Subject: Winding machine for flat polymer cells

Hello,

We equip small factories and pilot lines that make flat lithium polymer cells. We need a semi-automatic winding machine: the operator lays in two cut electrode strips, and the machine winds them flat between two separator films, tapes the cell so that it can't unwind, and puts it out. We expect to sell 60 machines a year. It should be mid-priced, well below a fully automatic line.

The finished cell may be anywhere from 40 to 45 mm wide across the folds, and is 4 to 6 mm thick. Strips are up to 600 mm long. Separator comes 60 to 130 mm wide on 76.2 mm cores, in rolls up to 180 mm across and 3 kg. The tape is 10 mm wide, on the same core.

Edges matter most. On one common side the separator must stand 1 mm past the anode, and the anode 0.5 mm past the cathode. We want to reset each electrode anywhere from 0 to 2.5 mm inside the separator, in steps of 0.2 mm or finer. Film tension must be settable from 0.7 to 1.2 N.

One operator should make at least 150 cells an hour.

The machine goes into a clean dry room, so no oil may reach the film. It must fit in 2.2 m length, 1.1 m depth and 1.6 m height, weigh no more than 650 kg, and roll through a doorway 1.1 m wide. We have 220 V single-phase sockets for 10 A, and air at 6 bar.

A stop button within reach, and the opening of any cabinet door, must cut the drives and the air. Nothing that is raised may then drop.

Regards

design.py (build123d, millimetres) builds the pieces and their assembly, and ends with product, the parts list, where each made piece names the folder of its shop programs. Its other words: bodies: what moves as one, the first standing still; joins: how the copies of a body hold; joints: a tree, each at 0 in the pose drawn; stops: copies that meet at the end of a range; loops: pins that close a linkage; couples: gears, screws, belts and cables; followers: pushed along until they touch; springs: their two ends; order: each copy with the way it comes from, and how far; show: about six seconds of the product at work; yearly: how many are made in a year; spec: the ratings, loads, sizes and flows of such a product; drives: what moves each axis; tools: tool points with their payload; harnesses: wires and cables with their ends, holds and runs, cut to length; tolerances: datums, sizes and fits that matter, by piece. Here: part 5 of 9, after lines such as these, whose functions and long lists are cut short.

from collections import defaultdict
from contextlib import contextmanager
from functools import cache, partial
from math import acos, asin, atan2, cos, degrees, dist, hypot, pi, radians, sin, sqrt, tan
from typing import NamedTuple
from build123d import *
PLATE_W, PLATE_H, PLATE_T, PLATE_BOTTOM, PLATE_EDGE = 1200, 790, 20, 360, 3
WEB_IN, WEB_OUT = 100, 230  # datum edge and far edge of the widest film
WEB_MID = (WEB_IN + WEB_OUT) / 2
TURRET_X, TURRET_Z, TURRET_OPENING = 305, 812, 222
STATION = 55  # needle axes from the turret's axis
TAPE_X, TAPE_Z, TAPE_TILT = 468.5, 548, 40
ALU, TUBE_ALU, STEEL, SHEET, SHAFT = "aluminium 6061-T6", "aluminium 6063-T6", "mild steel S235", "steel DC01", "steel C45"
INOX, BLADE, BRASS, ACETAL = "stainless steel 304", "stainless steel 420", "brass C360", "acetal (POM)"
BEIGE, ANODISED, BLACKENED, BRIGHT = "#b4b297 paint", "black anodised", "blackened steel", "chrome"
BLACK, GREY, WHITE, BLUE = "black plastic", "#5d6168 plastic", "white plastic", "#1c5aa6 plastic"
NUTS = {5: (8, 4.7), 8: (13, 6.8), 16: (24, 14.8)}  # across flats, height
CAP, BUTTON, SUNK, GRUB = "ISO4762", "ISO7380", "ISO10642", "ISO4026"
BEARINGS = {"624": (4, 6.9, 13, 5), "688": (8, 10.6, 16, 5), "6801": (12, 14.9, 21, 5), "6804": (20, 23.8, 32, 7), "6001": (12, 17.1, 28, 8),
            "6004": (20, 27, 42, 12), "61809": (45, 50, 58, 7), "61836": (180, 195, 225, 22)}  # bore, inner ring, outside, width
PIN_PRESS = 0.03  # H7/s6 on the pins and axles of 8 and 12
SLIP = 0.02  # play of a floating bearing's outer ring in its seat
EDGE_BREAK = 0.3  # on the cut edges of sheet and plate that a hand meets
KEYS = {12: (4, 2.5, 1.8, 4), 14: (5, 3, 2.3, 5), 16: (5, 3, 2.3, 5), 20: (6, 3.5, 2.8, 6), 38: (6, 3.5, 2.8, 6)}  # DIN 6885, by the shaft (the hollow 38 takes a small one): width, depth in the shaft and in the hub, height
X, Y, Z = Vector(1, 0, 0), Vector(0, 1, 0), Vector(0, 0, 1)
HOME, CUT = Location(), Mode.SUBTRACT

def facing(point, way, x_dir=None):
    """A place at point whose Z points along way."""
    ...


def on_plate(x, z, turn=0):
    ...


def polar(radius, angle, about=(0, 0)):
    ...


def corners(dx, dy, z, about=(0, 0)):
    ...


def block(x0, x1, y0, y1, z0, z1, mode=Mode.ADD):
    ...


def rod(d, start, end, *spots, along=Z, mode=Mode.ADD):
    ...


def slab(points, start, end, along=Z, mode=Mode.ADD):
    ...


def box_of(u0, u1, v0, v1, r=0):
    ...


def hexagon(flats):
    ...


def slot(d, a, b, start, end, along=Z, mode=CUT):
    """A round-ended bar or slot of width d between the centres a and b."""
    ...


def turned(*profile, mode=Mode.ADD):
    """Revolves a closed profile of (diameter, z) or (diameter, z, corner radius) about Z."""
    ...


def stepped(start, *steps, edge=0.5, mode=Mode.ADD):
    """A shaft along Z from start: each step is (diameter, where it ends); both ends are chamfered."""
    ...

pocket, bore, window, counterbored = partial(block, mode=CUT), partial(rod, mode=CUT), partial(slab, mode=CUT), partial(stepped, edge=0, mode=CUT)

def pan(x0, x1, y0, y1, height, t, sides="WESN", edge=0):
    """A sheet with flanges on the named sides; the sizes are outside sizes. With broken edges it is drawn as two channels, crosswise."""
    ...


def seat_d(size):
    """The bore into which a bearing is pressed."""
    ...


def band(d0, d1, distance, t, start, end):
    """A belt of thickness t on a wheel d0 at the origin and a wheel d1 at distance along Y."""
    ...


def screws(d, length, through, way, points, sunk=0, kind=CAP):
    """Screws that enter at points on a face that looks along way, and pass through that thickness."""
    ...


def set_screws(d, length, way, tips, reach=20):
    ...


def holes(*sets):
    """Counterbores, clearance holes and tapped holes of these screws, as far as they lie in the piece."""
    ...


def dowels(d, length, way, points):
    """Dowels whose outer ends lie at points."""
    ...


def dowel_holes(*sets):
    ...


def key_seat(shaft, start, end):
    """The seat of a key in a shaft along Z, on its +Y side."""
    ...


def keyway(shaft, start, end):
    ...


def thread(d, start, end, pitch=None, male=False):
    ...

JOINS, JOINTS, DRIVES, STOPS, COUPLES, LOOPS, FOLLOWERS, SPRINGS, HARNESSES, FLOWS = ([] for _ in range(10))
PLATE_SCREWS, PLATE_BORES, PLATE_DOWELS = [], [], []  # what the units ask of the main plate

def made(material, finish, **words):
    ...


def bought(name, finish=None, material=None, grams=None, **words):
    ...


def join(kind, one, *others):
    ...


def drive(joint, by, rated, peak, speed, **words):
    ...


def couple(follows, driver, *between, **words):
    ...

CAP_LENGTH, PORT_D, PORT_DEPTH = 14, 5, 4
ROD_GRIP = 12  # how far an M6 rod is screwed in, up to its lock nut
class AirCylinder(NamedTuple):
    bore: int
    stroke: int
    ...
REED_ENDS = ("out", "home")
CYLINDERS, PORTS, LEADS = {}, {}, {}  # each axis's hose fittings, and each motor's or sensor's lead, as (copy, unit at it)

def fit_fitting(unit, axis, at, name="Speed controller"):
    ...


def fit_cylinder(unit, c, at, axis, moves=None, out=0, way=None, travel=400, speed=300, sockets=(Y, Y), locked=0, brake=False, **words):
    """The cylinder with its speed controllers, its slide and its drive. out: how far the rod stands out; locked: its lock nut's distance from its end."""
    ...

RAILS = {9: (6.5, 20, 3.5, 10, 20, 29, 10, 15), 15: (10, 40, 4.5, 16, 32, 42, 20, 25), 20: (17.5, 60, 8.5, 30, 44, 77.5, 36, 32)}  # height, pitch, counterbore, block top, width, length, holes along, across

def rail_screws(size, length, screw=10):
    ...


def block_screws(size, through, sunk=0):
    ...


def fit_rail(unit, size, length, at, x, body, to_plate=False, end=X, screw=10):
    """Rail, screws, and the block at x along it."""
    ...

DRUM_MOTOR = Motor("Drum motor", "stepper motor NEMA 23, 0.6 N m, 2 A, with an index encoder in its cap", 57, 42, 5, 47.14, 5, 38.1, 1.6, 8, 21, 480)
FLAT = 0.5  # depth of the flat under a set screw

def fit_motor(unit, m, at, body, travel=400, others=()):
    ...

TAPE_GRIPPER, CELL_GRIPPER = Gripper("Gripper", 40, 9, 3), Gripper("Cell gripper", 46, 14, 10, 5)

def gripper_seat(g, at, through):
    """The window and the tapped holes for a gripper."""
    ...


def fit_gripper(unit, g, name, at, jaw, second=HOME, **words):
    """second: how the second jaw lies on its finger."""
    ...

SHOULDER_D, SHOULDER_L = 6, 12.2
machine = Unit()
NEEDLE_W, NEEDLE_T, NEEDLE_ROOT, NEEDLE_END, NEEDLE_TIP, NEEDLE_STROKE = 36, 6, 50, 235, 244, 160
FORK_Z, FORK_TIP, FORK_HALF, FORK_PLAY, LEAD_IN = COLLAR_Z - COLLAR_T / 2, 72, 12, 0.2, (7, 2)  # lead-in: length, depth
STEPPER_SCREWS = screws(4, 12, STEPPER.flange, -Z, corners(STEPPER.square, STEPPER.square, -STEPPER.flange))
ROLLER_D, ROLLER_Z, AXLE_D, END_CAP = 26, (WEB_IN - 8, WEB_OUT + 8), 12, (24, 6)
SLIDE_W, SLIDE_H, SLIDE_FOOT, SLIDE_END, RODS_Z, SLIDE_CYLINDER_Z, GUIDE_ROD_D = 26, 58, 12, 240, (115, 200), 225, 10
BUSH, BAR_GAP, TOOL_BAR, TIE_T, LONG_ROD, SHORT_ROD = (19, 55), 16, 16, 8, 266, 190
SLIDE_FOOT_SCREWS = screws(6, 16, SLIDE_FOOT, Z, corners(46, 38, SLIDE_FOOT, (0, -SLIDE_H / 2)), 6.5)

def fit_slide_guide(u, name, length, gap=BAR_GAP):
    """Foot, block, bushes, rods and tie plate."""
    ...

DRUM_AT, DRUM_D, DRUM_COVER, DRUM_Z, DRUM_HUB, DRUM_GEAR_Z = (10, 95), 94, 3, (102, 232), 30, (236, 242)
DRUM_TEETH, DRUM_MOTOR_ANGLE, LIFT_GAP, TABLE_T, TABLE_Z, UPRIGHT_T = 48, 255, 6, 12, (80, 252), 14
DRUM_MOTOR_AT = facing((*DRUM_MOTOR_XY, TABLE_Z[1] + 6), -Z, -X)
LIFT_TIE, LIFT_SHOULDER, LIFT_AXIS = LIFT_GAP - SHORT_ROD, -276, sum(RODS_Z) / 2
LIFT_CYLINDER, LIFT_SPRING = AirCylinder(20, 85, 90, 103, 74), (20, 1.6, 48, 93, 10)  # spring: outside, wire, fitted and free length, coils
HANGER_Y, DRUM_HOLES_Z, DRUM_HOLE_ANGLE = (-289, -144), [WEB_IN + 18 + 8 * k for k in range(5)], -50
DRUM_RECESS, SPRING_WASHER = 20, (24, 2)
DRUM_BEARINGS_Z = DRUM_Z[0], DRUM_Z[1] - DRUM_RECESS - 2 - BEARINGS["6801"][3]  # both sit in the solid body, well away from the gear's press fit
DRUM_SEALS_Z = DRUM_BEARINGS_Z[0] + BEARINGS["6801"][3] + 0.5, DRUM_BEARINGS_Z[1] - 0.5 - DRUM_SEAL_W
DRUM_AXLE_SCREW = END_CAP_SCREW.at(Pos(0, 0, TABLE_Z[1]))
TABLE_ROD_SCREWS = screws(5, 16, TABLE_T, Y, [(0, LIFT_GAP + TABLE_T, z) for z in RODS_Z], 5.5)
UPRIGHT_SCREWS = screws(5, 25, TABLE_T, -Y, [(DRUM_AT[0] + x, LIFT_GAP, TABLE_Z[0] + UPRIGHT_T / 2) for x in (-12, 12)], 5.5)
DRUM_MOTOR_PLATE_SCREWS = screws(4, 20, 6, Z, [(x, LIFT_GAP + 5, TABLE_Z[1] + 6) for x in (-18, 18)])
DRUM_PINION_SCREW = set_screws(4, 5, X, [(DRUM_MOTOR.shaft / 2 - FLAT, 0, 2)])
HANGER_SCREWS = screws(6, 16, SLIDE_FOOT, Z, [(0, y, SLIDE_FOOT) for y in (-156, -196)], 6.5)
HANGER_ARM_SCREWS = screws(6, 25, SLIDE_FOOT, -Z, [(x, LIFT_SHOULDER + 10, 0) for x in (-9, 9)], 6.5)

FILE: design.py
@bought(DRUM_MOTOR.title, "#d9dde2 plastic", "ABS")
def make_drum_motor_cap():
    with BuildPart() as part:
        stepped(-DRUM_MOTOR.length - 5, (16, -DRUM_MOTOR.length - 3), (48, -DRUM_MOTOR.length))  # with the boss of the rear bearing
        bore(8, -DRUM_MOTOR.length - 5, -DRUM_MOTOR.length - 3)
    return part.part


@made(ALU, ANODISED)
def make_lift_hanger():
    with BuildPart() as part:
        slab(box_of(-17, 17, *HANGER_Y, 5), 0, SLIDE_FOOT)
        holes(HANGER_SCREWS, HANGER_ARM_SCREWS)
    return part.part


@made(ALU, ANODISED)
def make_lift_hanger_arm():
    with BuildPart() as part:
        slab([(-17, SLIDE_FOOT), (17, SLIDE_FOOT), (17, LIFT_AXIS + 18, 10), (-17, LIFT_AXIS + 18, 10)], LIFT_SHOULDER, LIFT_SHOULDER + 20, Y)
        bore(22, LIFT_SHOULDER, LIFT_SHOULDER + 20, (0, LIFT_AXIS), along=Y)
        holes(HANGER_ARM_SCREWS)
    return part.part


@made("stainless spring steel 301", "stainless steel")
def make_lift_spring():  # 0.92 N a mm: it carries the table's 35 N, and presses the drum on the flat cell with 10 N on its faces, 24 N on its edges
    with BuildPart() as part:
        rod(LIFT_SPRING[0], 0, LIFT_SPRING[2])
        bore(LIFT_SPRING[0] - 2 * LIFT_SPRING[1], 0, LIFT_SPRING[2])
    return part.part


@bought("large washer ISO 7093 8.4 x 24 x 2", "zinc steel", STEEL)
def make_large_washer():
    with BuildPart() as part:
        rod(SPRING_WASHER[0], 0, SPRING_WASHER[1])
        bore(8.4, 0, SPRING_WASHER[1])
    return part.part


def fit_drum_lift(name, x, z, turn):
    u = machine.sub(on_plate(x, z, turn))
    piston, m, d = u.sub(body=name), u.sub(body="drum table"), u.sub(Pos(*DRUM_AT, 0), "tape drum")
    with u.aside(name):
        tie = fit_slide_guide(u, m.body, SHORT_ROD, LIFT_GAP)
        with m.aside("lift table", Y):
            m.put("Lift table")
            upright = m.put("Drum upright", way=Y)
            m.screw(UPRIGHT_SCREWS)
        m.screw(TABLE_ROD_SCREWS)
        axle = d.put("Drum axle", body=m.body)
        join("press", axle, upright)
        fit_fitting(d.sub(body=m.body), "drum vacuum", facing((0, 0, TABLE_Z[0]), -Z, -Y), "Elbow")
        with d.aside("tape drum"):
            drum = d.put("Tape drum")
            join("glue", drum, d.put("Drum cover"))
            wheel = d.put("Drum gear")
            join("press", drum, *[d.put("Drum seal", Pos(0, 0, at), way) for at, way in zip(DRUM_SEALS_Z, (-Z, Z))])
            rings = [d.bearing("6801", Pos(0, 0, at), way, m.body, d.body) for at, way in zip(DRUM_BEARINGS_Z, (-Z, Z))]
        join("press", drum, wheel, *[r[1] for r in rings])
        join("press", axle, *[r[0] for r in rings])
        with m.aside("drum motor"):
            m.put("Drum motor plate")
            motor = fit_motor(m, DRUM_MOTOR, DRUM_MOTOR_AT, "drum motor", others=["Drum motor cap"])
            m.screw(STEPPER_SCREWS.at(DRUM_MOTOR_AT))
            p = m.sub(DRUM_MOTOR_AT * Pos(0, 0, 10), "drum motor")
            pinion = p.put("Drum pinion")
            p.screw(DRUM_PINION_SCREW, travel=8)
        m.screw(DRUM_MOTOR_PLATE_SCREWS)
        d.screw(DRUM_AXLE_SCREW, m.body)
    u.to_plate(SLIDE_FOOT_SCREWS)
    seat = LIFT_TIE - TIE_T - LIFT_SPRING[2]
    with u.aside("lift cylinder", [-Y * 60, Z * 400]):
        u.put("Lift hanger")
        u.put("Lift hanger arm")
        u.screw(HANGER_ARM_SCREWS)
        fit_cylinder(u, LIFT_CYLINDER, facing((0, LIFT_SHOULDER, LIFT_AXIS), Y, Z), name, speed=200, sockets=(-Z, -Y), after={"unloader": 100})
        piston.put("Lock nut", facing((0, seat - SPRING_WASHER[1], LIFT_AXIS), -Y), Y)
        piston.put("Large washer", facing((0, seat, LIFT_AXIS), -Y), Y)
        spring = piston.put("Lift spring", facing((0, seat, LIFT_AXIS), Y), Y)
    u.to_plate(HANGER_SCREWS, then=[X * 45, Z * 400])
    keeper = piston.put("Lock nut", facing((0, LIFT_TIE, LIFT_AXIS), Y), Y, 20)
    u.joint(m.body, "slide", (0, -SLIDE_H / 2, RODS_Z[0]), Y, (0, LIFT_CYLINDER.stroke))
    FOLLOWERS.append({"joint": m.body, "between": [tie, keeper], "toward": 1})
    SPRINGS.append({"copy": spring, "from": [name, u.point(0, seat, LIFT_AXIS)], "to": [m.body, u.point(0, LIFT_TIE - TIE_T, LIFT_AXIS)]})
    d.joint("tape drum", "hinge", (0, 0, WEB_MID), Z, on=m.body)
    p.joint("drum motor", "hinge", (0, 0, -20), -Z, on=m.body)
    couple("drum motor", "tape drum", pinion, wheel, ratio=-1)
    drive("tape drum", motor, 0.4, 0.6, 360)


# ================================================================ outboard frame and needle steady (origin on the winding needle)
WINDING = on_plate(TURRET_X - STATION, TURRET_Z)
GANTRY_X, GANTRY_Y, HANGER_X, HANGER_Z, HANGER_BOTTOM = (53, 69), (146, 186), (42, 69), (255, 275), -20
STEADY_Z, STEADY_TOP, STEADY_STROKE, STEADY_ROD_X, STEADY_ROD_Z, STEADY_BODY = (262, 274), 56, 10, 2, 256, (-32, 14, 76, 244, 282)
PUSHER_TOP = STEADY_TOP - 5
# A cup in a ball bearing takes both prongs of the needle's tip, holds them shut and turns with them. A slanted slot in the pusher draws its quill back before the turret turns
CUP_MOUTH, CUP_BORE, CUP_LEAD, QUILL_D, QUILL_TRAVEL = NEEDLE_TIP - 5.5, NEEDLE_T + 0.05, 2, 24, 7
QUILL_NOSE, QUILL_PIN_Z, QUILL_GUIDE_Z, QUILL_SPIGOT, PUSHER_X = CUP_MOUTH + CUP_LEAD, 250, NEEDLE_TIP + 2, 28, (16, 21)
QUILL_PIN = dowels(4, 14, X, [(PUSHER_X[1], 0, QUILL_PIN_Z)])
QUILL_RAMP = Vector(0, STEADY_STROKE, QUILL_TRAVEL)
QUILL_GUIDE_SCREWS = [screws(d, length, STEADY_Z[1] - STEADY_Z[0], Z, [(x, y, STEADY_Z[1])]) for d, length, x, y in ((8, 25, -16, 14), (4, 20, -24, -18))]
GANTRY_FOOT_SCREWS = screws(6, 16, SLIDE_FOOT, Z, [(x, y, SLIDE_FOOT) for x in (43, 77) for y in (131, 176)], 6.5)
GANTRY_DOWELS = dowels(6, 30, Z, [(x, y, SLIDE_FOOT) for x, y in ((43, 147), (77, 160))])  # reamed once the cup is set on the needle
GANTRY_ARM_SCREWS = screws(8, 25, SLIDE_FOOT, -Z, [(sum(GANTRY_X) / 2, y, 0) for y in (155, 177)], 8.5)
HANGER_POST_SCREWS = screws(6, 25, 20, Z, [(sum(GANTRY_X) / 2, y, HANGER_Z[1]) for y in (155, 177)], 6.5)
STEADY_SCREWS = screws(5, 25, HANGER_X[1] - HANGER_X[0], X, [(HANGER_X[1], y, sum(STEADY_Z) / 2) for y in (-8, 24)], 13)
STEADY_CYLINDER_SCREWS = screws(4, 80, STEADY_BODY[2], Y, [(x, STEADY_TOP + STEADY_BODY[2], sum(STEADY_Z) / 2) for x in (-24, -10)], 5)
AMPLIFIER_AT = Pos(sum(HANGER_X) / 2, 25, HANGER_Z[1])  # its fibre looks through quill and cup, and sees the needle's tip arrive
AMPLIFIER_SCREWS = screws(3, 12, 10, Z, [(0, y, 10) for y in (-12, 24)], 4)
GUARD_T = 4
GUARD_SCREWS = screws(4, 10, GUARD_T, X, [(HANGER_X[1] + GUARD_T, 66, z) for z in (260, 270)], kind=BUTTON)


@made(ALU, ANODISED)
def make_gantry_foot():
    with BuildPart() as part:
        slab(box_of(35, 85, 120, 194, 3), 0, SLIDE_FOOT)
        holes(GANTRY_FOOT_SCREWS, GANTRY_ARM_SCREWS)
        dowel_holes(GANTRY_DOWELS)
    return part.part


@made(ALU, "aluminium")
def make_gantry_arm():
    with BuildPart() as part:
        block(*GANTRY_X, *GANTRY_Y, SLIDE_FOOT, HANGER_Z[0])
        holes(GANTRY_ARM_SCREWS, HANGER_POST_SCREWS)
    return part.part


@made(ALU, ANODISED)
def make_gantry_post():
    with BuildPart() as part:
        block(*HANGER_X, HANGER_BOTTOM, GANTRY_Y[1], *HANGER_Z)
        holes(HANGER_POST_SCREWS, STEADY_SCREWS, GUARD_SCREWS, AMPLIFIER_SCREWS.at(AMPLIFIER_AT))
    return part.part


@made(ALU, ANODISED)
def make_steady_plate():
    with BuildPart() as part:
        slab([(HANGER_X[0], -30), (HANGER_X[0], STEADY_TOP), (-32, STEADY_TOP), (-32, 40), (-14, 40, 3), (-14, 31, 3), (-33, 28, 12), (-32, -28, 6), (-10, -37, 8), (10, -30)], *STEADY_Z)
        bore(QUILL_SPIGOT, *STEADY_Z)
        holes(STEADY_SCREWS, STEADY_CYLINDER_SCREWS, *QUILL_GUIDE_SCREWS)
    return part.part


@made(ACETAL, BLACK)
def make_quill_guide():
    """The quill slides in it dry; its slot keeps the quill from turning"""
    side, width = PUSHER_X[0] - 0.5, QUILL_PIN.d + 0.1
    with BuildPart() as part:
        slab([(side, -17, 3), (side, 23, 3), (-25, 23, 5), (-30, -24, 5)], QUILL_GUIDE_Z, STEADY_Z[0])
        rod(QUILL_SPIGOT - 0.08, *STEADY_Z)
        bore(QUILL_D, QUILL_GUIDE_Z, STEADY_Z[1])
        slot(width, (0, QUILL_GUIDE_Z - width), (0, QUILL_PIN_Z + QUILL_TRAVEL + 0.5), 0, side, X)
        for s in QUILL_GUIDE_SCREWS:
            bore(s.d, QUILL_GUIDE_Z, STEADY_Z[0], tuple(s.places[0].position))
    return part.part


@made(SHAFT, BLACKENED)
def make_steady_quill():
    seat = QUILL_NOSE + BEARINGS["6801"][3]
    with BuildPart() as part:
        stepped(QUILL_NOSE, (QUILL_D - 0.06, STEADY_Z[1]))
        counterbored(QUILL_NOSE, (seat_d("6801"), seat), (18, seat + 1), (5, STEADY_Z[1] - 15), (6, STEADY_Z[1]))
        bore(QUILL_PIN.d, PUSHER_X[1] - QUILL_PIN.length - 1.5, QUILL_D, (0, QUILL_PIN_Z), along=X)
    return part.part


@made(BLADE, "stainless steel")
def make_steady_cup():
    journal, shoulder, _, width = BEARINGS["6801"]
    with BuildPart() as part:
        stepped(CUP_MOUTH, (shoulder - 0.2, QUILL_NOSE), (journal, QUILL_NOSE + width), edge=0.3)
        turned((0, CUP_MOUTH), (CUP_BORE + 2 * CUP_LEAD, CUP_MOUTH), (CUP_BORE, QUILL_NOSE), (CUP_BORE, QUILL_NOSE + width), (0, QUILL_NOSE + width), mode=CUT)
    return part.part


@made(SHAFT, BLACKENED)
def make_steady_pusher():
    """The plate in front of it takes the slot's thrust off the piston rod."""
    (x0, x1), x, under = PUSHER_X, STEADY_ROD_X, PUSHER_TOP - 7
    with BuildPart() as part:
        slab([(x0, -6), (x1, -6), (x1, PUSHER_TOP, 3), (x - 6, PUSHER_TOP), (x - 6, under), (x0, under, 5)], QUILL_GUIDE_Z, STEADY_Z[0] - 0.2)
        slot(QUILL_PIN.d + 0.1, *[(k * QUILL_RAMP.Y, QUILL_PIN_Z + k * QUILL_RAMP.Z) for k in (-0.05, 1.05)], x0, x1, X)
        bore(5, under, PUSHER_TOP, (x, STEADY_ROD_Z), along=Y)
    return part.part


STEADY_CYLINDER = "free-mount air cylinder 16 x 10, non-rotating rod, magnetic piston"
STEADY_GROOVES, STEADY_SWITCHES_Y, GROOVE_SWITCH = (-18, 0), (25, 35), (4, 22, 2.5, 2.8)  # switch: diameter, length, depth of its axis, width of its rib
STEADY_PORTS = [facing((STEADY_BODY[1], STEADY_TOP + y, 264), X, Z) for y in (14, 52)]


@bought(STEADY_CYLINDER, "aluminium", ALU, 190, threads=[thread(PORT_D, p.position, (p * Pos(0, 0, -PORT_DEPTH)).position) for p in STEADY_PORTS])
def make_steady_cylinder():
    (x0, x1, height, z0, z1), (d, _, depth, rib) = STEADY_BODY, GROOVE_SWITCH
    with BuildPart() as part:
        slab(box_of(x0, x1, z0, z1, 2), STEADY_TOP, STEADY_TOP + height, Y)
        for x in STEADY_GROOVES:
            bore(d, STEADY_TOP, STEADY_TOP + height, (x, z1 - depth), along=Y)
            pocket(x - rib / 2 - 0.1, x + rib / 2 + 0.1, STEADY_TOP, STEADY_TOP + height, z1 - depth, z1)
        bore(5.06, STEADY_TOP, STEADY_TOP + 20, (STEADY_ROD_X, STEADY_ROD_Z), along=Y)
        bore(14, STEADY_TOP + 20, STEADY_TOP + 40, (STEADY_ROD_X, STEADY_ROD_Z), along=Y)
        bore(PORT_D, x1 - PORT_DEPTH, x1, *[(p.position.Y, p.position.Z) for p in STEADY_PORTS], along=X)
        holes(STEADY_CYLINDER_SCREWS)
    return part.part


@bought(STEADY_CYLINDER, BRIGHT, INOX, 15, threads=[thread(5, (STEADY_ROD_X, PUSHER_TOP - 6, STEADY_ROD_Z), (STEADY_ROD_X, STEADY_TOP, STEADY_ROD_Z), male=True)])
def make_steady_cylinder_rod():
    with BuildPart() as part:
        rod(5, PUSHER_TOP - 6, STEADY_TOP + 30, (STEADY_ROD_X, STEADY_ROD_Z), along=Y)
        rod(13.94, STEADY_TOP + 30, STEADY_TOP + 40, (STEADY_ROD_X, STEADY_ROD_Z), along=Y)
    return part.part


@bought("reed switch for a 4 mm C-slot, 24 V, with clamp screw and a two-core lead at right angles", GREY, "PA6", 3)
def make_groove_switch():
    d, length, depth, rib = GROOVE_SWITCH
    with BuildPart() as part:
        rod(d, -length / 2, length / 2, (0, -depth), along=Y)
        block(-rib / 2, rib / 2, -length / 2, length / 2, -depth, 1)
        bore(2, 0.5, 1, (0, -7))  # its clamping screw
    return part.part


@bought("fibre sensor head M6, diffuse, side exit", "nickel", BRASS, threads=[thread(6, (0, 0, 0), (0, 0, -12), male=True)])
def make_fibre_head():
    with BuildPart() as part:
        rod(6, -12, 0)
        slab(hexagon(10), 0, 9)
    return part.part


@bought("fibre sensor amplifier, 24 V", BLACK, "PC", 14)
def make_fibre_amplifier():
    with BuildPart() as part:
        slab(box_of(-11, 11, -30, 30, 2), 0, 10)
        holes(AMPLIFIER_SCREWS)
    return part.part


CELL_GUARD = facing((HANGER_X[1], 46, 0), Y)


@made(INOX, "stainless steel")
def make_cell_guard():
    with BuildPart() as part:
        pan(0, 170, -HANGER_Z[1] - 6, -HANGER_Z[0] + 4, 30, GUARD_T, "W")
        holes(GUARD_SCREWS.within(CELL_GUARD))
    return part.part


def fit_steady():
    u = machine.sub(WINDING)
    q = u.sub(body="steady")
    with u.aside("steady", [Z * 70, X * 10, Z * 400]):
        foot = u.put("Gantry foot")
        u.put("Gantry arm")
        u.screw(GANTRY_ARM_SCREWS)
        u.put("Gantry post")
        u.screw(HANGER_POST_SCREWS)
        with u.aside("steady plate", -X):
            u.put("Steady plate")
            u.put("Quill guide", way=-Z)
            for s in QUILL_GUIDE_SCREWS:
                u.screw(s)
            with q.aside("steady quill", -Z):
                quill = q.put("Steady quill")
                q.dowel(QUILL_PIN, quill)
                with q.aside("steady cup", -Z):  # the cup goes in with the inner ring on the anvil; a sleeve round it then presses the outer ring into the quill
                    inner, outer = q.bearing("6801", Pos(0, 0, QUILL_NOSE), -Z, "steady cup", q.body)
                    join("press", inner, q.put("Steady cup", way=-Z, body="steady cup"))
                join("press", outer, quill)
            u.put("Steady pusher", way=X, body="steady cylinder")
        u.screw(STEADY_SCREWS)
        with u.aside("steady cylinder", Y):
            pair = u.step([u.copy("Steady cylinder"), u.copy("Steady cylinder rod", body="steady cylinder")])
            u.sub(body="steady cylinder").nut(5, [facing((STEADY_ROD_X, PUSHER_TOP + NUTS[5][1], STEADY_ROD_Z), -Y)])
        u.screw(STEADY_CYLINDER_SCREWS)
        for end, x, y in zip(REED_ENDS, STEADY_GROOVES, STEADY_SWITCHES_Y):
            seat = u.sub(Pos(x, STEADY_TOP + y, STEADY_BODY[4]))
            switch = seat.put("Groove switch", way=Y, travel=100)
            join("clamp", switch, pair[0])
            LEADS[f"steady cylinder {end}"] = switch, seat.sub(Pos(0, GROOVE_SWITCH[1] / 2 - 3, 1) * Rot(0, 0, 90))
        for port in STEADY_PORTS:
            fit_fitting(u, "steady cylinder", port, "Elbow")
        u.put("Cell guard", CELL_GUARD, X)
        u.screw(GUARD_SCREWS)
        head, amplifier = q.sub(Pos(0, 0, STEADY_Z[1])), u.sub(AMPLIFIER_AT)
        LEADS["fibre head"] = head.put("Fibre head"), head.sub(facing((*polar(5, 210), 5), Vector(*polar(1, 210))))
        copy = amplifier.put("Fibre amplifier")
        for name, side in (("fibre amplifier", -1), ("amplifier lead", 1)):
            LEADS[name] = copy, amplifier.sub(facing((0, 30 * side, 5), Y * side))
        amplifier.screw(AMPLIFIER_SCREWS)
    u.to_plate(GANTRY_FOOT_SCREWS)
    u.dowel(GANTRY_DOWELS, foot)
    PLATE_DOWELS.append(GANTRY_DOWELS.at(WINDING))
    u.joint("steady cylinder", "slide", (STEADY_ROD_X, STEADY_TOP + 10, STEADY_ROD_Z), -Y, (0, STEADY_STROKE))
    u.joint("steady", "slide", (0, 0, STEADY_Z[0]), Z, (0, QUILL_TRAVEL))
    q.joint("steady cup", "hinge", (0, 0, QUILL_NOSE), Z)
    LOOPS.append({"between": ["steady cylinder", "steady"], "type": "slot", "at": u.point(sum(PUSHER_X) / 2, 0, QUILL_PIN_Z), "axis": u.way(X), "along": u.way(QUILL_RAMP.normalized())})
    drive("steady cylinder", pair, 110, 110, 100)


# ================================================================ unloader and conveyor (origin on the taping needle)
TAPING = on_plate(TURRET_X + STATION, TURRET_Z)
UNLOAD_RAIL, UNLOAD_RAIL_L, UNLOAD_BLOCK_X, UNLOAD_ARM_X, UNLOAD_Y, UNLOAD_BAR_Z = Pos(142, 5, 0), 160, -57, (102, 122), (-14, 22), (262, 272)
CARRIAGE_Z, UNLOAD_AXIS, UNLOAD_SHOULDER, UNLOAD_CYLINDER = (16, 24), (46, 36), 206, AirCylinder(16, 100, 75, 38)
UNLOAD_TIP = UNLOAD_SHOULDER - UNLOAD_CYLINDER.tip - UNLOAD_CYLINDER.stroke
CONVEYOR_X, CONVEYOR_Y, CONVEYOR_ROLLER, CONVEYOR_BELT, CONVEYOR_RAILS_Z, RAIL_HALF = (80, 433), -39, 30, (105, 235, 1), ((92, 98), (250, 258)), 17
CONVEYOR_MOTOR_Z = 80
CELL_PASSAGE, PASSAGE_R = 22, 8  # height over the belt, as wide as the jaws open, and corners of the arch in the unloader's arm
CROWN, CROWN_L = 0.4, 32  # each end of a roller tapers by so much in diameter, from this far inside the belt's edge
CELL_JAW_X, CELL_JAW_T, CELL_JAW_TIP = (-14, -3), 3, WEB_IN + 15 - UNLOAD_BAR_Z[1]
CARRIAGE_SCREWS = block_screws(15, 8, 4).at(UNLOAD_RAIL * Pos(UNLOAD_BLOCK_X, 0, 0))
UNLOAD_ARM_SCREWS = screws(5, 16, 8, -Z, [(sum(UNLOAD_ARM_X) / 2 + 1, y, CARRIAGE_Z[0]) for y in (-5, 13)], 5.2)
UNLOAD_BAR_SCREWS = screws(4, 20, 10, Z, corners(11, 18, UNLOAD_BAR_Z[1], (sum(UNLOAD_ARM_X) / 2, 4)))
UNLOAD_BRACKET_SCREWS = screws(4, 35, 50, Z, [(UNLOAD_SHOULDER - 8, UNLOAD_AXIS[0] + y, 50) for y in (-15, 15)], 21)
ROLLER_SEATS, ROLLER_END = [(x, CONVEYOR_Y) for x in CONVEYOR_X], CONVEYOR_RAILS_Z[1][0] + BEARINGS["6801"][3]
FLOATING_SEAT, SEAT_LEAD_IN = BEARINGS["6801"][2] + SLIP, 0.5  # in the front rail
BED_X, BED_UNDERSIDE, STAY_D = (115, 255, 395), CONVEYOR_Y + 3, 14
STAYS = [(x, BED_UNDERSIDE - STAY_D / 2) for x in BED_X[::2]]
BED_SCREWS = screws(5, 16, 6, -Z, [(x, BED_UNDERSIDE + 6, CONVEYOR_RAILS_Z[0][0]) for x in BED_X], kind=SUNK)
STAY_SCREW = screws(6, 16, 6, -Z, [(0, 0, CONVEYOR_RAILS_Z[0][0])])
STAY_SCREWS = STAY_SCREW.at(*[Pos(*p) for p in STAYS])
CONVEYOR_BLOCK_SCREWS = screws(5, 20, 6, Z, [(x, CONVEYOR_Y - 6, CONVEYOR_RAILS_Z[0][1]) for x in (140, 190)])
CONVEYOR_FIXING = screws(8, 25, PLATE_T, -Z, [(x, CONVEYOR_Y, -PLATE_T) for x in (150, 180)], 9)
GEAR_MOTOR_SCREWS = screws(3, 12, 12, Z, [(CONVEYOR_X[1], CONVEYOR_Y + y, CONVEYOR_RAILS_Z[0][0]) for y in (-12.5, 12.5)], 4)

MOTOR_FLANGE_SCREWS = screws(4, 12, 12, -Z, [(CONVEYOR_X[1] + x, CONVEYOR_Y, CONVEYOR_MOTOR_Z) for x in (-21, 21)], 5.5)
ROLLER_SET_SCREW = set_screws(4, 5, X, [(3 - FLAT, 0, 102)])


@made(ALU, ANODISED, threads=[thread(6, (UNLOAD_TIP + 12, *UNLOAD_AXIS), (UNLOAD_TIP - 4, *UNLOAD_AXIS))])
def make_unloader_carriage():
    with BuildPart() as part:
        slab([(UNLOAD_TIP - 4, UNLOAD_Y[0]), (UNLOAD_ARM_X[1], UNLOAD_Y[0]), (UNLOAD_ARM_X[1], UNLOAD_Y[1]), (UNLOAD_TIP + 12, UNLOAD_Y[1], 4), (UNLOAD_TIP + 12, UNLOAD_AXIS[0] + 9), (UNLOAD_TIP - 4, UNLOAD_AXIS[0] + 9)], *CARRIAGE_Z)
        block(UNLOAD_TIP - 4, UNLOAD_TIP + 12, UNLOAD_AXIS[0] - 9, UNLOAD_AXIS[0] + 9, CARRIAGE_Z[1], UNLOAD_AXIS[1] + 9)
        bore(6, UNLOAD_TIP - 4, UNLOAD_TIP + 12, UNLOAD_AXIS, along=X)
        holes(CARRIAGE_SCREWS, UNLOAD_ARM_SCREWS)
    return part.part


@made(ALU, ANODISED)
def make_unloader_arm():
    """It bridges the conveyor: the finished cell leaves under its arch."""
    belt = CONVEYOR_Y + CONVEYOR_ROLLER / 2 + CONVEYOR_BELT[2]
    with BuildPart() as part:
        block(*UNLOAD_ARM_X, *UNLOAD_Y, CARRIAGE_Z[1], UNLOAD_BAR_Z[0])
        window(box_of(belt, belt + CELL_PASSAGE, WEB_IN - PASSAGE_R, WEB_OUT + PASSAGE_R, PASSAGE_R), *UNLOAD_ARM_X, X)
        holes(UNLOAD_ARM_SCREWS, UNLOAD_BAR_SCREWS)
    return part.part


@made(ALU, ANODISED)
def make_unloader_bar():
    with BuildPart() as part:
        slab(box_of(-34, UNLOAD_ARM_X[1], -24, 26, 3), *UNLOAD_BAR_Z)
        gripper_seat(CELL_GRIPPER, Pos(0, 0, UNLOAD_BAR_Z[1]), 10)
        slot(7, (38, 3), (78, 3), *UNLOAD_BAR_Z)
        holes(UNLOAD_BAR_SCREWS)
    return part.part


@made(INOX, "stainless steel")
def make_cell_jaw():
    """The jaws open to 22 and shut to 2. They grip beside the cell's middle, so that it tips 30 degrees onto the running belt when they open."""
    back, edge = CELL_JAW_X
    with BuildPart() as part:
        slab([(back, -12, 3), (back, CELL_JAW_TIP, 3), (edge, CELL_JAW_TIP, 3), (edge, -42, 8), (8, -30, 3), (8, -12, 3)], CELL_GRIPPER.gap - CELL_JAW_T, CELL_GRIPPER.gap, Y)
        holes(CELL_GRIPPER.jaw_screws)
    return part.part


@made(ALU, "aluminium")
def make_unloader_bracket():
    with BuildPart() as part:
        block(UNLOAD_SHOULDER - 16, UNLOAD_SHOULDER, UNLOAD_AXIS[0] - 22, UNLOAD_AXIS[0] + 22, 0, 50)
        bore(16, UNLOAD_SHOULDER - 16, UNLOAD_SHOULDER, UNLOAD_AXIS, along=X)
        holes(UNLOAD_BRACKET_SCREWS)
    return part.part


def conveyor_rail(part, k, seat, edge, nose, *sets):
    top, bottom, end = CONVEYOR_Y + RAIL_HALF, CONVEYOR_Y - RAIL_HALF, CONVEYOR_X[1] + 27
    slab([*nose, (end, bottom, 6), (end, top, 6)], *CONVEYOR_RAILS_Z[k])
    if edge:
        chamfer(part.faces().filter_by(Axis.Z).edges(), edge)
    bore(seat, CONVEYOR_RAILS_Z[k][0], min(CONVEYOR_RAILS_Z[k][1], ROLLER_END), *ROLLER_SEATS)
    holes(*sets)


@made(INOX, BRIGHT)
def make_rear_conveyor_rail(edge=EDGE_BREAK):
    with BuildPart() as part:
        conveyor_rail(part, 0, seat_d("6801"), edge, [(CONVEYOR_X[0] - 18, CONVEYOR_Y + side * RAIL_HALF, 6) for side in (1, -1)], BED_SCREWS, STAY_SCREWS, CONVEYOR_BLOCK_SCREWS, MOTOR_FLANGE_SCREWS)
    return part.part


@made(INOX, BRIGHT)
def make_front_conveyor_rail(edge=EDGE_BREAK):
    """It slips over the bearings, which are pressed on the rollers first: no press goes through their balls. The rear bearings locate the rollers."""
    with BuildPart() as part:
        conveyor_rail(part, 1, FLOATING_SEAT, edge, [(-38, CONVEYOR_Y + RAIL_HALF), (-38, CONVEYOR_Y + RAIL_HALF - 6), (65, CONVEYOR_Y - RAIL_HALF, 20)])
        chamfer([e for mouth in part.faces().sort_by(Axis.Z)[0].inner_wires() for e in mouth.edges()], SEAT_LEAD_IN)
        bore(18.5, ROLLER_END, ROLLER_END + 1, *ROLLER_SEATS)  # clears the inner ring
    return part.part


@made(ALU, "aluminium")
def make_conveyor_bed():
    with BuildPart() as part:
        block(CONVEYOR_X[0] + 22, CONVEYOR_X[1] - 22, BED_UNDERSIDE, CONVEYOR_Y + CONVEYOR_ROLLER / 2 - 0.1, CONVEYOR_RAILS_Z[0][1], CONVEYOR_RAILS_Z[1][0])
        holes(BED_SCREWS)
    return part.part


@made(INOX, "stainless steel")
def make_conveyor_stay():
    """Welded behind the front rail, whose polished face stays plain; the bed lies on it."""
    with BuildPart() as part:
        stepped(CONVEYOR_RAILS_Z[0][1], (STAY_D, CONVEYOR_RAILS_Z[1][0]))
        holes(STAY_SCREW)
    return part.part


@made(ALU, "aluminium")
def make_conveyor_roller():
    """Its crown keeps the belt in the middle."""
    (a, b), (c, _) = CONVEYOR_RAILS_Z
    with BuildPart() as part:
        stepped(a + 0.5, (AXLE_D, b), (14.5, b + 1), (CONVEYOR_ROLLER, c - 1), (14.5, c), (AXLE_D, ROLLER_END))
        for end, crest in ((b + 1, CONVEYOR_BELT[0] + CROWN_L), (c - 1, CONVEYOR_BELT[1] - CROWN_L)):
            turned((CONVEYOR_ROLLER - CROWN, end), (CONVEYOR_ROLLER, end), (CONVEYOR_ROLLER, crest), mode=CUT)
        bore(6.01, a, 110)
        holes(ROLLER_SET_SCREW)
    return part.part


@bought("endless elastic conveyor belt, polyurethane, 130 x 780; it is stretched on and needs no take-up", "#d8dad6 rubber", "rubber PU")
def make_conveyor_belt():
    with BuildPart() as part:
        band(CONVEYOR_ROLLER, CONVEYOR_ROLLER, CONVEYOR_X[1] - CONVEYOR_X[0], CONVEYOR_BELT[2], *CONVEYOR_BELT[:2])
    return part.part


@made(ALU, "aluminium")
def make_conveyor_block():
    with BuildPart() as part:
        block(130, 200, CONVEYOR_Y - 15, CONVEYOR_Y + 15, 0, CONVEYOR_RAILS_Z[0][0])
        holes(CONVEYOR_BLOCK_SCREWS, CONVEYOR_FIXING)
    return part.part


@made(ALU, "aluminium")
def make_conveyor_motor_flange():
    with BuildPart() as part:
        slab(box_of(CONVEYOR_X[1] - 27, CONVEYOR_X[1] + 27, CONVEYOR_Y - RAIL_HALF, CONVEYOR_Y + RAIL_HALF, 6), CONVEYOR_MOTOR_Z, CONVEYOR_RAILS_Z[0][0])
        bore(16, CONVEYOR_MOTOR_Z, CONVEYOR_RAILS_Z[0][0], (CONVEYOR_X[1], CONVEYOR_Y))
        holes(GEAR_MOTOR_SCREWS, MOTOR_FLANGE_SCREWS)
    return part.part


GEAR_MOTOR = "DC planetary gear motor 32, 24 V 6 W, 65 rpm, 0.5 N m"


@bought(GEAR_MOTOR, "stainless steel", STEEL, 190, threads=[thread(3, (0, y, 0), (0, y, -6)) for y in (-12.5, 12.5)])
def make_conveyor_motor():
    with BuildPart() as part:
        stepped(-72, (30, -32), (32, 0), (15.9, 2))
        bore(3, -6, 0, (0, -12.5), (0, 12.5))
        bore(6.06, -20, 2)
    return part.part


@bought(GEAR_MOTOR, "steel", SHAFT)
def make_conveyor_motor_shaft():
    with BuildPart() as part:
        stepped(-20, (6, 27))
        pocket(3 - FLAT, 4, -4, 4, 15, 27)
    return part.part


NEEDLE_DRAWN = {"taping fork": NEEDLE_STROKE, "needle B": NEEDLE_STROKE - FORK_PLAY}


def fit_unloader():
    u = machine.sub(TAPING)
    m = u.sub(body="unloader")
    with u.aside("conveyor"):
        rails = [u.put("Rear conveyor rail")]
        u.put("Conveyor bed")
        u.screw(BED_SCREWS)
        u.put("Conveyor block", way=-Z)
        u.screw(CONVEYOR_BLOCK_SCREWS, travel=25)
        ends = [u.sub(Pos(x, CONVEYOR_Y, 0), body) for x, body in zip(CONVEYOR_X, ("tail roller", "conveyor"))]
        rings = [e.bearing("6801", Pos(0, 0, CONVEYOR_RAILS_Z[0][1] - BEARINGS["6801"][3]), Z, e.body, "frame") for e in ends]
        rollers = [e.put("Conveyor roller") for e in ends]
        belt = u.put("Conveyor belt", Pos(CONVEYOR_X[0], CONVEYOR_Y, 0) * Rot(0, 0, -90))
        rings += [e.bearing("6801", Pos(0, 0, CONVEYOR_RAILS_Z[1][0]), Z, e.body, "frame") for e in ends]
        with u.aside("front conveyor rail"):
            rails.append(u.put("Front conveyor rail"))
            join("weld", rails[1], *u.each("Conveyor stay", [Pos(*p) for p in STAYS], -Z))
        u.screw(STAY_SCREWS)
        for k, (inner, _) in enumerate(rings):
            join("press", inner, rollers[k % 2])
        for _, outer in rings[:2]:
            join("press", outer, rails[0])
        with u.aside("conveyor motor", -Z):
            u.put("Conveyor motor flange")
            at = Pos(CONVEYOR_X[1], CONVEYOR_Y, CONVEYOR_MOTOR_Z)
            motor = u.step([u.copy("Conveyor motor", at), u.copy("Conveyor motor shaft", at, "conveyor")], -Z)
            u.screw(GEAR_MOTOR_SCREWS)
            LEADS["conveyor"] = motor[0], u.sub(at * facing((-15, 0, -64), -X))
        u.screw(MOTOR_FLANGE_SCREWS)
        ends[1].screw(ROLLER_SET_SCREW, travel=16)
    u.to_plate(CONVEYOR_FIXING)
    for e in ends:
        e.joint(e.body, "hinge", (0, 0, WEB_MID), -Z, on="frame")
    couple("tail roller", "conveyor", *rollers, belt=belt)
    drive("conveyor", motor, 0.5, 1, 390)
    fit_rail(u, 15, UNLOAD_RAIL_L, UNLOAD_RAIL, UNLOAD_BLOCK_X, "unloader", True, screw=12)
    with m.aside("unloader"):
        m.put("Unloader carriage")
        m.put("Unloader arm")
        m.screw(UNLOAD_ARM_SCREWS)
        m.put("Unloader bar")
        m.screw(UNLOAD_BAR_SCREWS)
        fit_gripper(m, CELL_GRIPPER, "cell gripper", Pos(0, 0, UNLOAD_BAR_Z[1]), "Cell jaw", Pos(0, 2 * CELL_GRIPPER.gap - CELL_JAW_T, 0) * Rot(0, 0, 180),
                    after=NEEDLE_DRAWN)  # the jaws close on the cell, and follow it as the needle leaves
    m.screw(CARRIAGE_SCREWS, travel=40, then=[Y * 50, Z * 400])
    u.put("Unloader bracket")
    u.to_plate(UNLOAD_BRACKET_SCREWS)
    fit_cylinder(u, UNLOAD_CYLINDER, facing((UNLOAD_SHOULDER, *UNLOAD_AXIS), -X, Y), "unloader", out=UNLOAD_CYLINDER.stroke, sockets=(-Y, Z), locked=ROD_GRIP)


# ================================================================ tape unit (origin on the suction arm's shaft; X points up to the reel, Y to the drum)
TAPE = on_plate(TAPE_X, TAPE_Z, TAPE_TILT)
TAPE_BEAM_X, TAPE_BEAM_Y, TAPE_BEAM_END, SWING_PLATES_Z, SWING_PLATE_T = (62, 78), (-120, -13), 290, (78, 268), 12
TAPE_LINE, TAPE_BITE, REEL_SEAT = 123, 0.2, 27  # TAPE_BITE: the stroke that each jaw has left when the two meet
TAPE_W, TAPE_CUT = 10, WEB_IN + 57  # the strip lies from 7 to 57 off the datum edge, within the narrowest cell
SUCTION_R, SUCTION_HEAD_Y, SUCTION_Z, SUCTION_EDGE = TAPE_LINE, 92, (TAPE_CUT - 36, TAPE_CUT - 4), 2  # the head touches the tape, and brings it within 0.1 of the drum
CRANK_R, CRANK_ANGLE, CRANK_Z, SWING_PIVOT, EYE_REACH = 36, 216, (281, 297), (-19, -197), 6  # the whole stroke swings the arm 90 degrees
CRANK_PIN, SWING_AXIS_Z = polar(CRANK_R, CRANK_ANGLE), CRANK_Z[1] + SHOULDER_L / 2
SWING_CYLINDER, PULL_CYLINDER, CUT_CYLINDER = AirCylinder(16, 50, 56, 38, held_by="eye"), AirCylinder(12, 50, 56, 38), AirCylinder(16, 30, 56, 38, held_by="tail")
DECK_Y, DECK_Z, DECK_EDGE, PULL_AXIS, PULL_PLATE_Z = (-50, -38), (35, 325), 190, (212, -84), (61, 73)
PULL_RAIL, PULL_RAIL_L, PULL_BLOCK_X = facing((165, DECK_Y[1], 149), Y, Z), 160, -55
PULL_BASE_Y = (DECK_Y[1] + RAILS[15][3], DECK_Y[1] + RAILS[15][3] + 10)
PULL_GRIPPER_AT = facing((TAPE_LINE, 0, PULL_PLATE_Z[0]), -Z, Y)
TAPE_KNIFE_Z, TAPE_KNIFE_X, KNIFE_BLOCK_Y, CUT_AXIS_Z = (TAPE_CUT - 2, TAPE_CUT), (108, 138), (-96, -82), TAPE_CUT - 11
TAPE_EDGE, TAPE_BEVEL, KNIFE_SLOT = ((TAPE_LINE - 5, -8), (TAPE_KNIFE_X[1], -48)), 5, 2.1  # the edge slants 27 degrees to its stroke, and shears on the guide's face
TAPE_GUIDE_X, TAPE_GUIDE_Z, TAPE_GUIDE_TOP, JAW_NOTCH = (TAPE_LINE - 20, TAPE_LINE + 14), (TAPE_CUT + 0.02, TAPE_CUT + 46), 7, (5, 8)  # notch: width, depth
TAPE_JAW_TIP, JAW_RIBS = -52, (0.3, 3.5, 0.5)  # ribs: width, pitch, height
TAPE_FLOOR, CLUTCH, CHECK_RING, CHECK_BITE = -TAPE_W / 2 - 0.3, (10, 12), (14, 2.5), 0.25  # clutch: outside, length; O-ring: bore, cord
CHECK_WHEEL_AT = facing((TAPE_LINE + CHECK_BITE - CHECK_RING[0] / 2 - CHECK_RING[1], TAPE_FLOOR, TAPE_CUT + 19), Y)
TAPE_GUIDE_SCREWS = screws(5, 20, 12, -Y, [(TAPE_LINE + x, DECK_Y[0], TAPE_CUT + 26) for x in (-11, 5)])
CUT_SHOULDER = KNIFE_BLOCK_Y[0] + ROD_GRIP - CUT_CYLINDER.tip
CUT_TAIL = CUT_SHOULDER - CUT_CYLINDER.length
TAPE_ROLLER, TAPE_ROLLER_D, REEL, REEL_ARM_Y, REEL_ARM_Z = (138, 262), 30, (341, 315), (-38, -26), (305, 325)
REEL_HUB = 19.5  # a wave washer drags on it, so that the reel doesn't run on
TAPE_FOOT_SCREWS = screws(6, 16, SLIDE_FOOT, Z, [(*p, SLIDE_FOOT) for p in ((46, -95), (46, -60), (93, -70), (93, -26))], 6.5)
TAPE_BEAM_SCREWS = screws(8, 25, SLIDE_FOOT, -Z, [(sum(TAPE_BEAM_X) / 2, y, 0) for y in (-28, -96)], 8.5)
SWING_PLATE_SCREWS = screws(5, 25, 16, X, [(TAPE_BEAM_X[1], y, z + SWING_PLATE_T / 2) for y in (-20, -31) for z in SWING_PLATES_Z], 5.5)
DECK_SCREWS = screws(6, 25, 16, -X, [(TAPE_BEAM_X[0], sum(DECK_Y) / 2, z) for z in (60, 160, 250)], 6.5)
SUCTION_SET_SCREW = set_screws(6, 5, -Y, [(0, FLAT - AXLE_D / 2, sum(SUCTION_Z) / 2)])
SUCTION_GROOVE = (4, 1, 24)  # width, depth, length
SUCTION_LAP = 20  # the head's tongue on the arm; the play of its screws sets the gap to the drum
SUCTION_HEAD_SCREWS = screws(4, 12, 5, -X, [(-7, SUCTION_HEAD_Y - SUCTION_LAP + 8, sum(SUCTION_Z) / 2 + z) for z in (-9, 9)])
CRANK_KEY = CRANK_Z[0] + 1, CRANK_Z[1] - 1
CRANK_SET_SCREW = set_screws(4, 5, Y, [(0, AXLE_D / 2 + KEYS[AXLE_D][3] - KEYS[AXLE_D][1], sum(CRANK_Z) / 2)])
PULL_BASE_SCREWS = block_screws(15, 10, 6).at(PULL_RAIL * Pos(PULL_BLOCK_X, 0, 0))
PULL_PLATE_SCREWS = screws(4, 20, 12, -Z, [(165 + x, sum(PULL_BASE_Y) / 2, PULL_PLATE_Z[0]) for x in (-6, 6)])
PULL_BRACKET_SCREWS = screws(5, 20, 12, Y, [(x, DECK_Y[1], DECK_Z[0] + 8) for x in (160, 180)], 5.5)
CUT_BRACKET_SCREWS = screws(5, 20, 12, Y, [(TAPE_LINE + x, DECK_Y[1], 286) for x in (-8, 8)], 5.5)
TAPE_KNIFE_SCREWS = screws(3, 8, 2, Z, [(TAPE_LINE + x, sum(KNIFE_BLOCK_Y) / 2, TAPE_KNIFE_Z[1]) for x in (-9, 9)], kind=BUTTON)
REEL_ARM_SCREWS = screws(5, 20, 12, Y, [(x, REEL_ARM_Y[1], REEL[1]) for x in (150, 215)], 5.5)
TAPE_SENSOR, TAPE_SENSOR_L = (86, 0), 70  # it looks sideways at the tape between roller and guide; the ejector's vacuum switch tells that the head has the strip
TAPE_SENSOR_SCREWS = screws(4, 12, 5, Z, [(sum(TAPE_BEAM_X) / 2, y, TAPE_BEAM_END + 5) for y in (-26, -40)])
SUCTION_PORT = facing((0, SUCTION_R - 22, SUCTION_Z[0]), -Z, -Y)


@made(ALU, ANODISED)
def make_tape_foot():
    with BuildPart() as part:
        slab(box_of(36, 104, -106, -14, 4), 0, SLIDE_FOOT)
        holes(TAPE_FOOT_SCREWS, TAPE_BEAM_SCREWS)
    return part.part


@made(ALU, ANODISED)
def make_tape_beam():
    with BuildPart() as part:
        block(*TAPE_BEAM_X, *TAPE_BEAM_Y, SLIDE_FOOT, TAPE_BEAM_END)
        holes(TAPE_BEAM_SCREWS, SWING_PLATE_SCREWS, DECK_SCREWS, TAPE_SENSOR_SCREWS)
    return part.part


@made(ALU, ANODISED)
def make_tape_sensor_tab():
    (x0, x1), (x, y) = TAPE_BEAM_X, TAPE_SENSOR
    with BuildPart() as part:
        slab([(x0, -47, 3), (x1, -47, 3), (x1, -14, 4), (x + 10, y - 10, 4), (x + 10, y + 10, 6), (x0, y + 10, 6)], TAPE_BEAM_END, TAPE_BEAM_END + 5)
        bore(12, TAPE_BEAM_END, TAPE_BEAM_END + 5, TAPE_SENSOR)
        holes(TAPE_SENSOR_SCREWS)
    return part.part


@bought("photoelectric sensor M12, diffuse, side-looking, 24 V, 60 mm", "nickel", BRASS, 35, threads=[thread(12, (0, 0, -10), (0, 0, 8 - TAPE_SENSOR_L), 1, True)])
def make_tape_sensor():
    with BuildPart() as part:
        stepped(-TAPE_SENSOR_L, (10, 8 - TAPE_SENSOR_L), (12, 0))
        bore(6, 4.5, 6, (0, -4.5), along=X)  # lens
    return part.part


def swing_plate(z, seat_z, leg=()):
    slab([(TAPE_BEAM_X[0], -38), (TAPE_BEAM_X[0], 30, 2), (-42, 30, 2), (-42, -38, 2), *leg], z, z + SWING_PLATE_T)
    bore(BEARINGS["6001"][2] - 4, z, z + SWING_PLATE_T)
    bore(seat_d("6001"), seat_z, seat_z + BEARINGS["6001"][3])
    holes(SWING_PLATE_SCREWS)


SWING_BEARINGS_Z = (SWING_PLATES_Z[0], SWING_PLATES_Z[1] + SWING_PLATE_T - BEARINGS["6001"][3])


@made(ALU, ANODISED)
def make_rear_swing_plate():
    with BuildPart() as part:
        swing_plate(SWING_PLATES_Z[0], SWING_BEARINGS_Z[0])
    return part.part


@made(ALU, "#2b2d2b paint")
def make_front_swing_plate():
    x, y = SWING_PIVOT
    with BuildPart() as part:
        swing_plate(SWING_PLATES_Z[1], SWING_BEARINGS_Z[1], [(x - 10, y - 9, 6), (x + 6, y - 9, 6), (-24, -38, 4)])
        bore(8, SWING_PLATES_Z[1], SWING_PLATES_Z[1] + SWING_PLATE_T, SWING_PIVOT)
    return part.part


@made(SHAFT, "steel")
def make_swing_shaft():
    with BuildPart() as part:
        stepped(SWING_PLATES_Z[0], (AXLE_D, CRANK_Z[1]))
        pocket(-6, 6, -AXLE_D, FLAT - AXLE_D / 2, sum(SUCTION_Z) / 2 - 6, sum(SUCTION_Z) / 2 + 6)
        key_seat(AXLE_D, *CRANK_KEY)
    return part.part


@made(ALU, ANODISED)
def make_suction_arm():
    end = SUCTION_HEAD_Y - 4
    with BuildPart() as part:
        slab([(-13, -15, 6), (13, -15, 6), (13, 12, 6), (5, 26, 10), (5, end), (-2, end), (-2, SUCTION_HEAD_Y - SUCTION_LAP - 2, 5), (-5, SUCTION_HEAD_Y - SUCTION_LAP - 14), (-5, 26, 10), (-13, 12, 6)], *SUCTION_Z)
        bore(AXLE_D + 0.02, *SUCTION_Z)
        holes(SUCTION_SET_SCREW, SUCTION_HEAD_SCREWS)
    return part.part


@made(ALU, "#b8962e paint")
def make_suction_head():
    """It takes the tape by its sticky side, so it is coated with yellow PTFE."""
    width, depth, length = SUCTION_GROOVE
    with BuildPart() as part:
        slab([(-7, SUCTION_HEAD_Y - SUCTION_LAP), (-2, SUCTION_HEAD_Y - SUCTION_LAP), (-2, SUCTION_HEAD_Y, 4), (7, SUCTION_HEAD_Y), (7, SUCTION_R), (-7, SUCTION_R)], *SUCTION_Z)
        chamfer(part.edges().filter_by(Axis.Z).group_by(Axis.Y)[-1], SUCTION_EDGE)
        bore(PORT_D, SUCTION_Z[0], SUCTION_Z[0] + 8, (0, SUCTION_R - 22))
        bore(4.2, SUCTION_Z[0], SUCTION_Z[0] + 25, (0, SUCTION_R - 22))
        bore(2, SUCTION_R - 22, SUCTION_R, (0, SUCTION_Z[0] + 11), (0, SUCTION_Z[0] + 21), along=Y)
        slot(width, *[(0, (sum(SUCTION_Z) + side * length) / 2) for side in (-1, 1)], SUCTION_R - depth, SUCTION_R, Y)
        holes(SUCTION_HEAD_SCREWS)
    return part.part


@made(SHAFT, BLACKENED)
def make_swing_crank():
    with BuildPart() as part:
        rod(26, *CRANK_Z)
        slot(14, (0, 0), CRANK_PIN, *CRANK_Z, mode=Mode.ADD)
        fillet([e for e in part.edges().filter_by(Axis.Z) if e.center().X < 0 and hypot(e.center().X, e.center().Y) < 14], 6)
        bore(AXLE_D + 0.02, *CRANK_Z)
        keyway(AXLE_D, *CRANK_Z)
        bore(5, *CRANK_Z, CRANK_PIN)
        holes(CRANK_SET_SCREW)
    return part.part


@made(SHAFT, BLACKENED)
def make_pivot_post():
    with BuildPart() as part:
        stepped(SWING_PLATES_Z[1], (8 + PIN_PRESS, SWING_PLATES_Z[1] + SWING_PLATE_T), (10, CRANK_Z[1]))
        bore(5, CRANK_Z[1] - 11, CRANK_Z[1])
    return part.part


SWING_LENGTH = hypot(CRANK_PIN[0] - SWING_PIVOT[0], CRANK_PIN[1] - SWING_PIVOT[1])
SWING_WAY = Vector(CRANK_PIN[0] - SWING_PIVOT[0], CRANK_PIN[1] - SWING_PIVOT[1]).normalized()
SWING_SHOULDER = 10 + SWING_CYLINDER.length
EYE_L = SWING_LENGTH - SWING_SHOULDER - SWING_CYLINDER.tip + ROD_GRIP


@bought("rod eye M6, bore 6", "zinc steel", STEEL, threads=[thread(6, (0, 0, -EYE_L), (0, 0, 15 - EYE_L))])
def make_rod_eye():
    with BuildPart() as part:
        rod(18, -6, 6, along=X)
        rod(11, -EYE_L, 0)
        bore(SHOULDER_D + 0.02, -6, 6, along=X)
        bore(6, -EYE_L, 15 - EYE_L)
    return part.part


@made(ALU, ANODISED)
def make_tape_deck():
    x0, (z0, z1) = TAPE_BEAM_X[1], DECK_Z
    with BuildPart() as part:
        slab([(x0, z0), (DECK_EDGE, z0), (DECK_EDGE, 265, 8), (236, 290, 8), (236, z1, 4), (x0, z1)], *DECK_Y, Y)
        slot(KNIFE_SLOT, *[(x, sum(TAPE_KNIFE_Z) / 2) for x in TAPE_KNIFE_X], *DECK_Y, Y)
        bore(8, *DECK_Y, TAPE_ROLLER, along=Y)
        holes(DECK_SCREWS, rail_screws(15, PULL_RAIL_L, 12).at(PULL_RAIL), PULL_BRACKET_SCREWS, CUT_BRACKET_SCREWS, REEL_ARM_SCREWS, TAPE_GUIDE_SCREWS)
    return part.part


@made(ALU, "aluminium")
def make_puller_base():
    with BuildPart() as part:
        block(148, 182, *PULL_BASE_Y, PULL_PLATE_Z[1], PULL_PLATE_Z[1] + 42)
        holes(PULL_BASE_SCREWS, PULL_PLATE_SCREWS)
    return part.part


@made(ALU, "aluminium")
def make_puller_plate():
    x, y = PULL_AXIS
    with BuildPart() as part:
        slab([(TAPE_LINE - 21, -21, 6), (x - 12, -21, 5), (x - 12, y - 12, 8), (x + 12, y - 12, 8), (x + 12, -4, 10), (TAPE_LINE + 24, 21, 6), (TAPE_LINE - 21, 21, 6)], *PULL_PLATE_Z)
        gripper_seat(TAPE_GRIPPER, PULL_GRIPPER_AT, 12)
        bore(6, *PULL_PLATE_Z, PULL_AXIS)
        holes(PULL_PLATE_SCREWS)
    return part.part


def tape_jaw_blank():
    """Its narrow tip reaches into the guide's notch for the tape's end."""
    gap, stroke = TAPE_GRIPPER.gap, TAPE_GRIPPER.stroke
    with BuildPart() as part:
        slab([(gap, -14), (gap, -32), (stroke + 1.5, TAPE_JAW_TIP), (stroke - TAPE_BITE, TAPE_JAW_TIP), (stroke - TAPE_BITE, -40), (gap - 4, -36), (gap - 4, -14)], -6, 6, X)
        for side in (-1, 1):
            pocket(side * (JAW_NOTCH[0] / 2 - 0.6), side * 6, 0, gap, TAPE_JAW_TIP, TAPE_JAW_TIP + JAW_NOTCH[1])
        holes(TAPE_GRIPPER.jaw_screws)
    return part.part
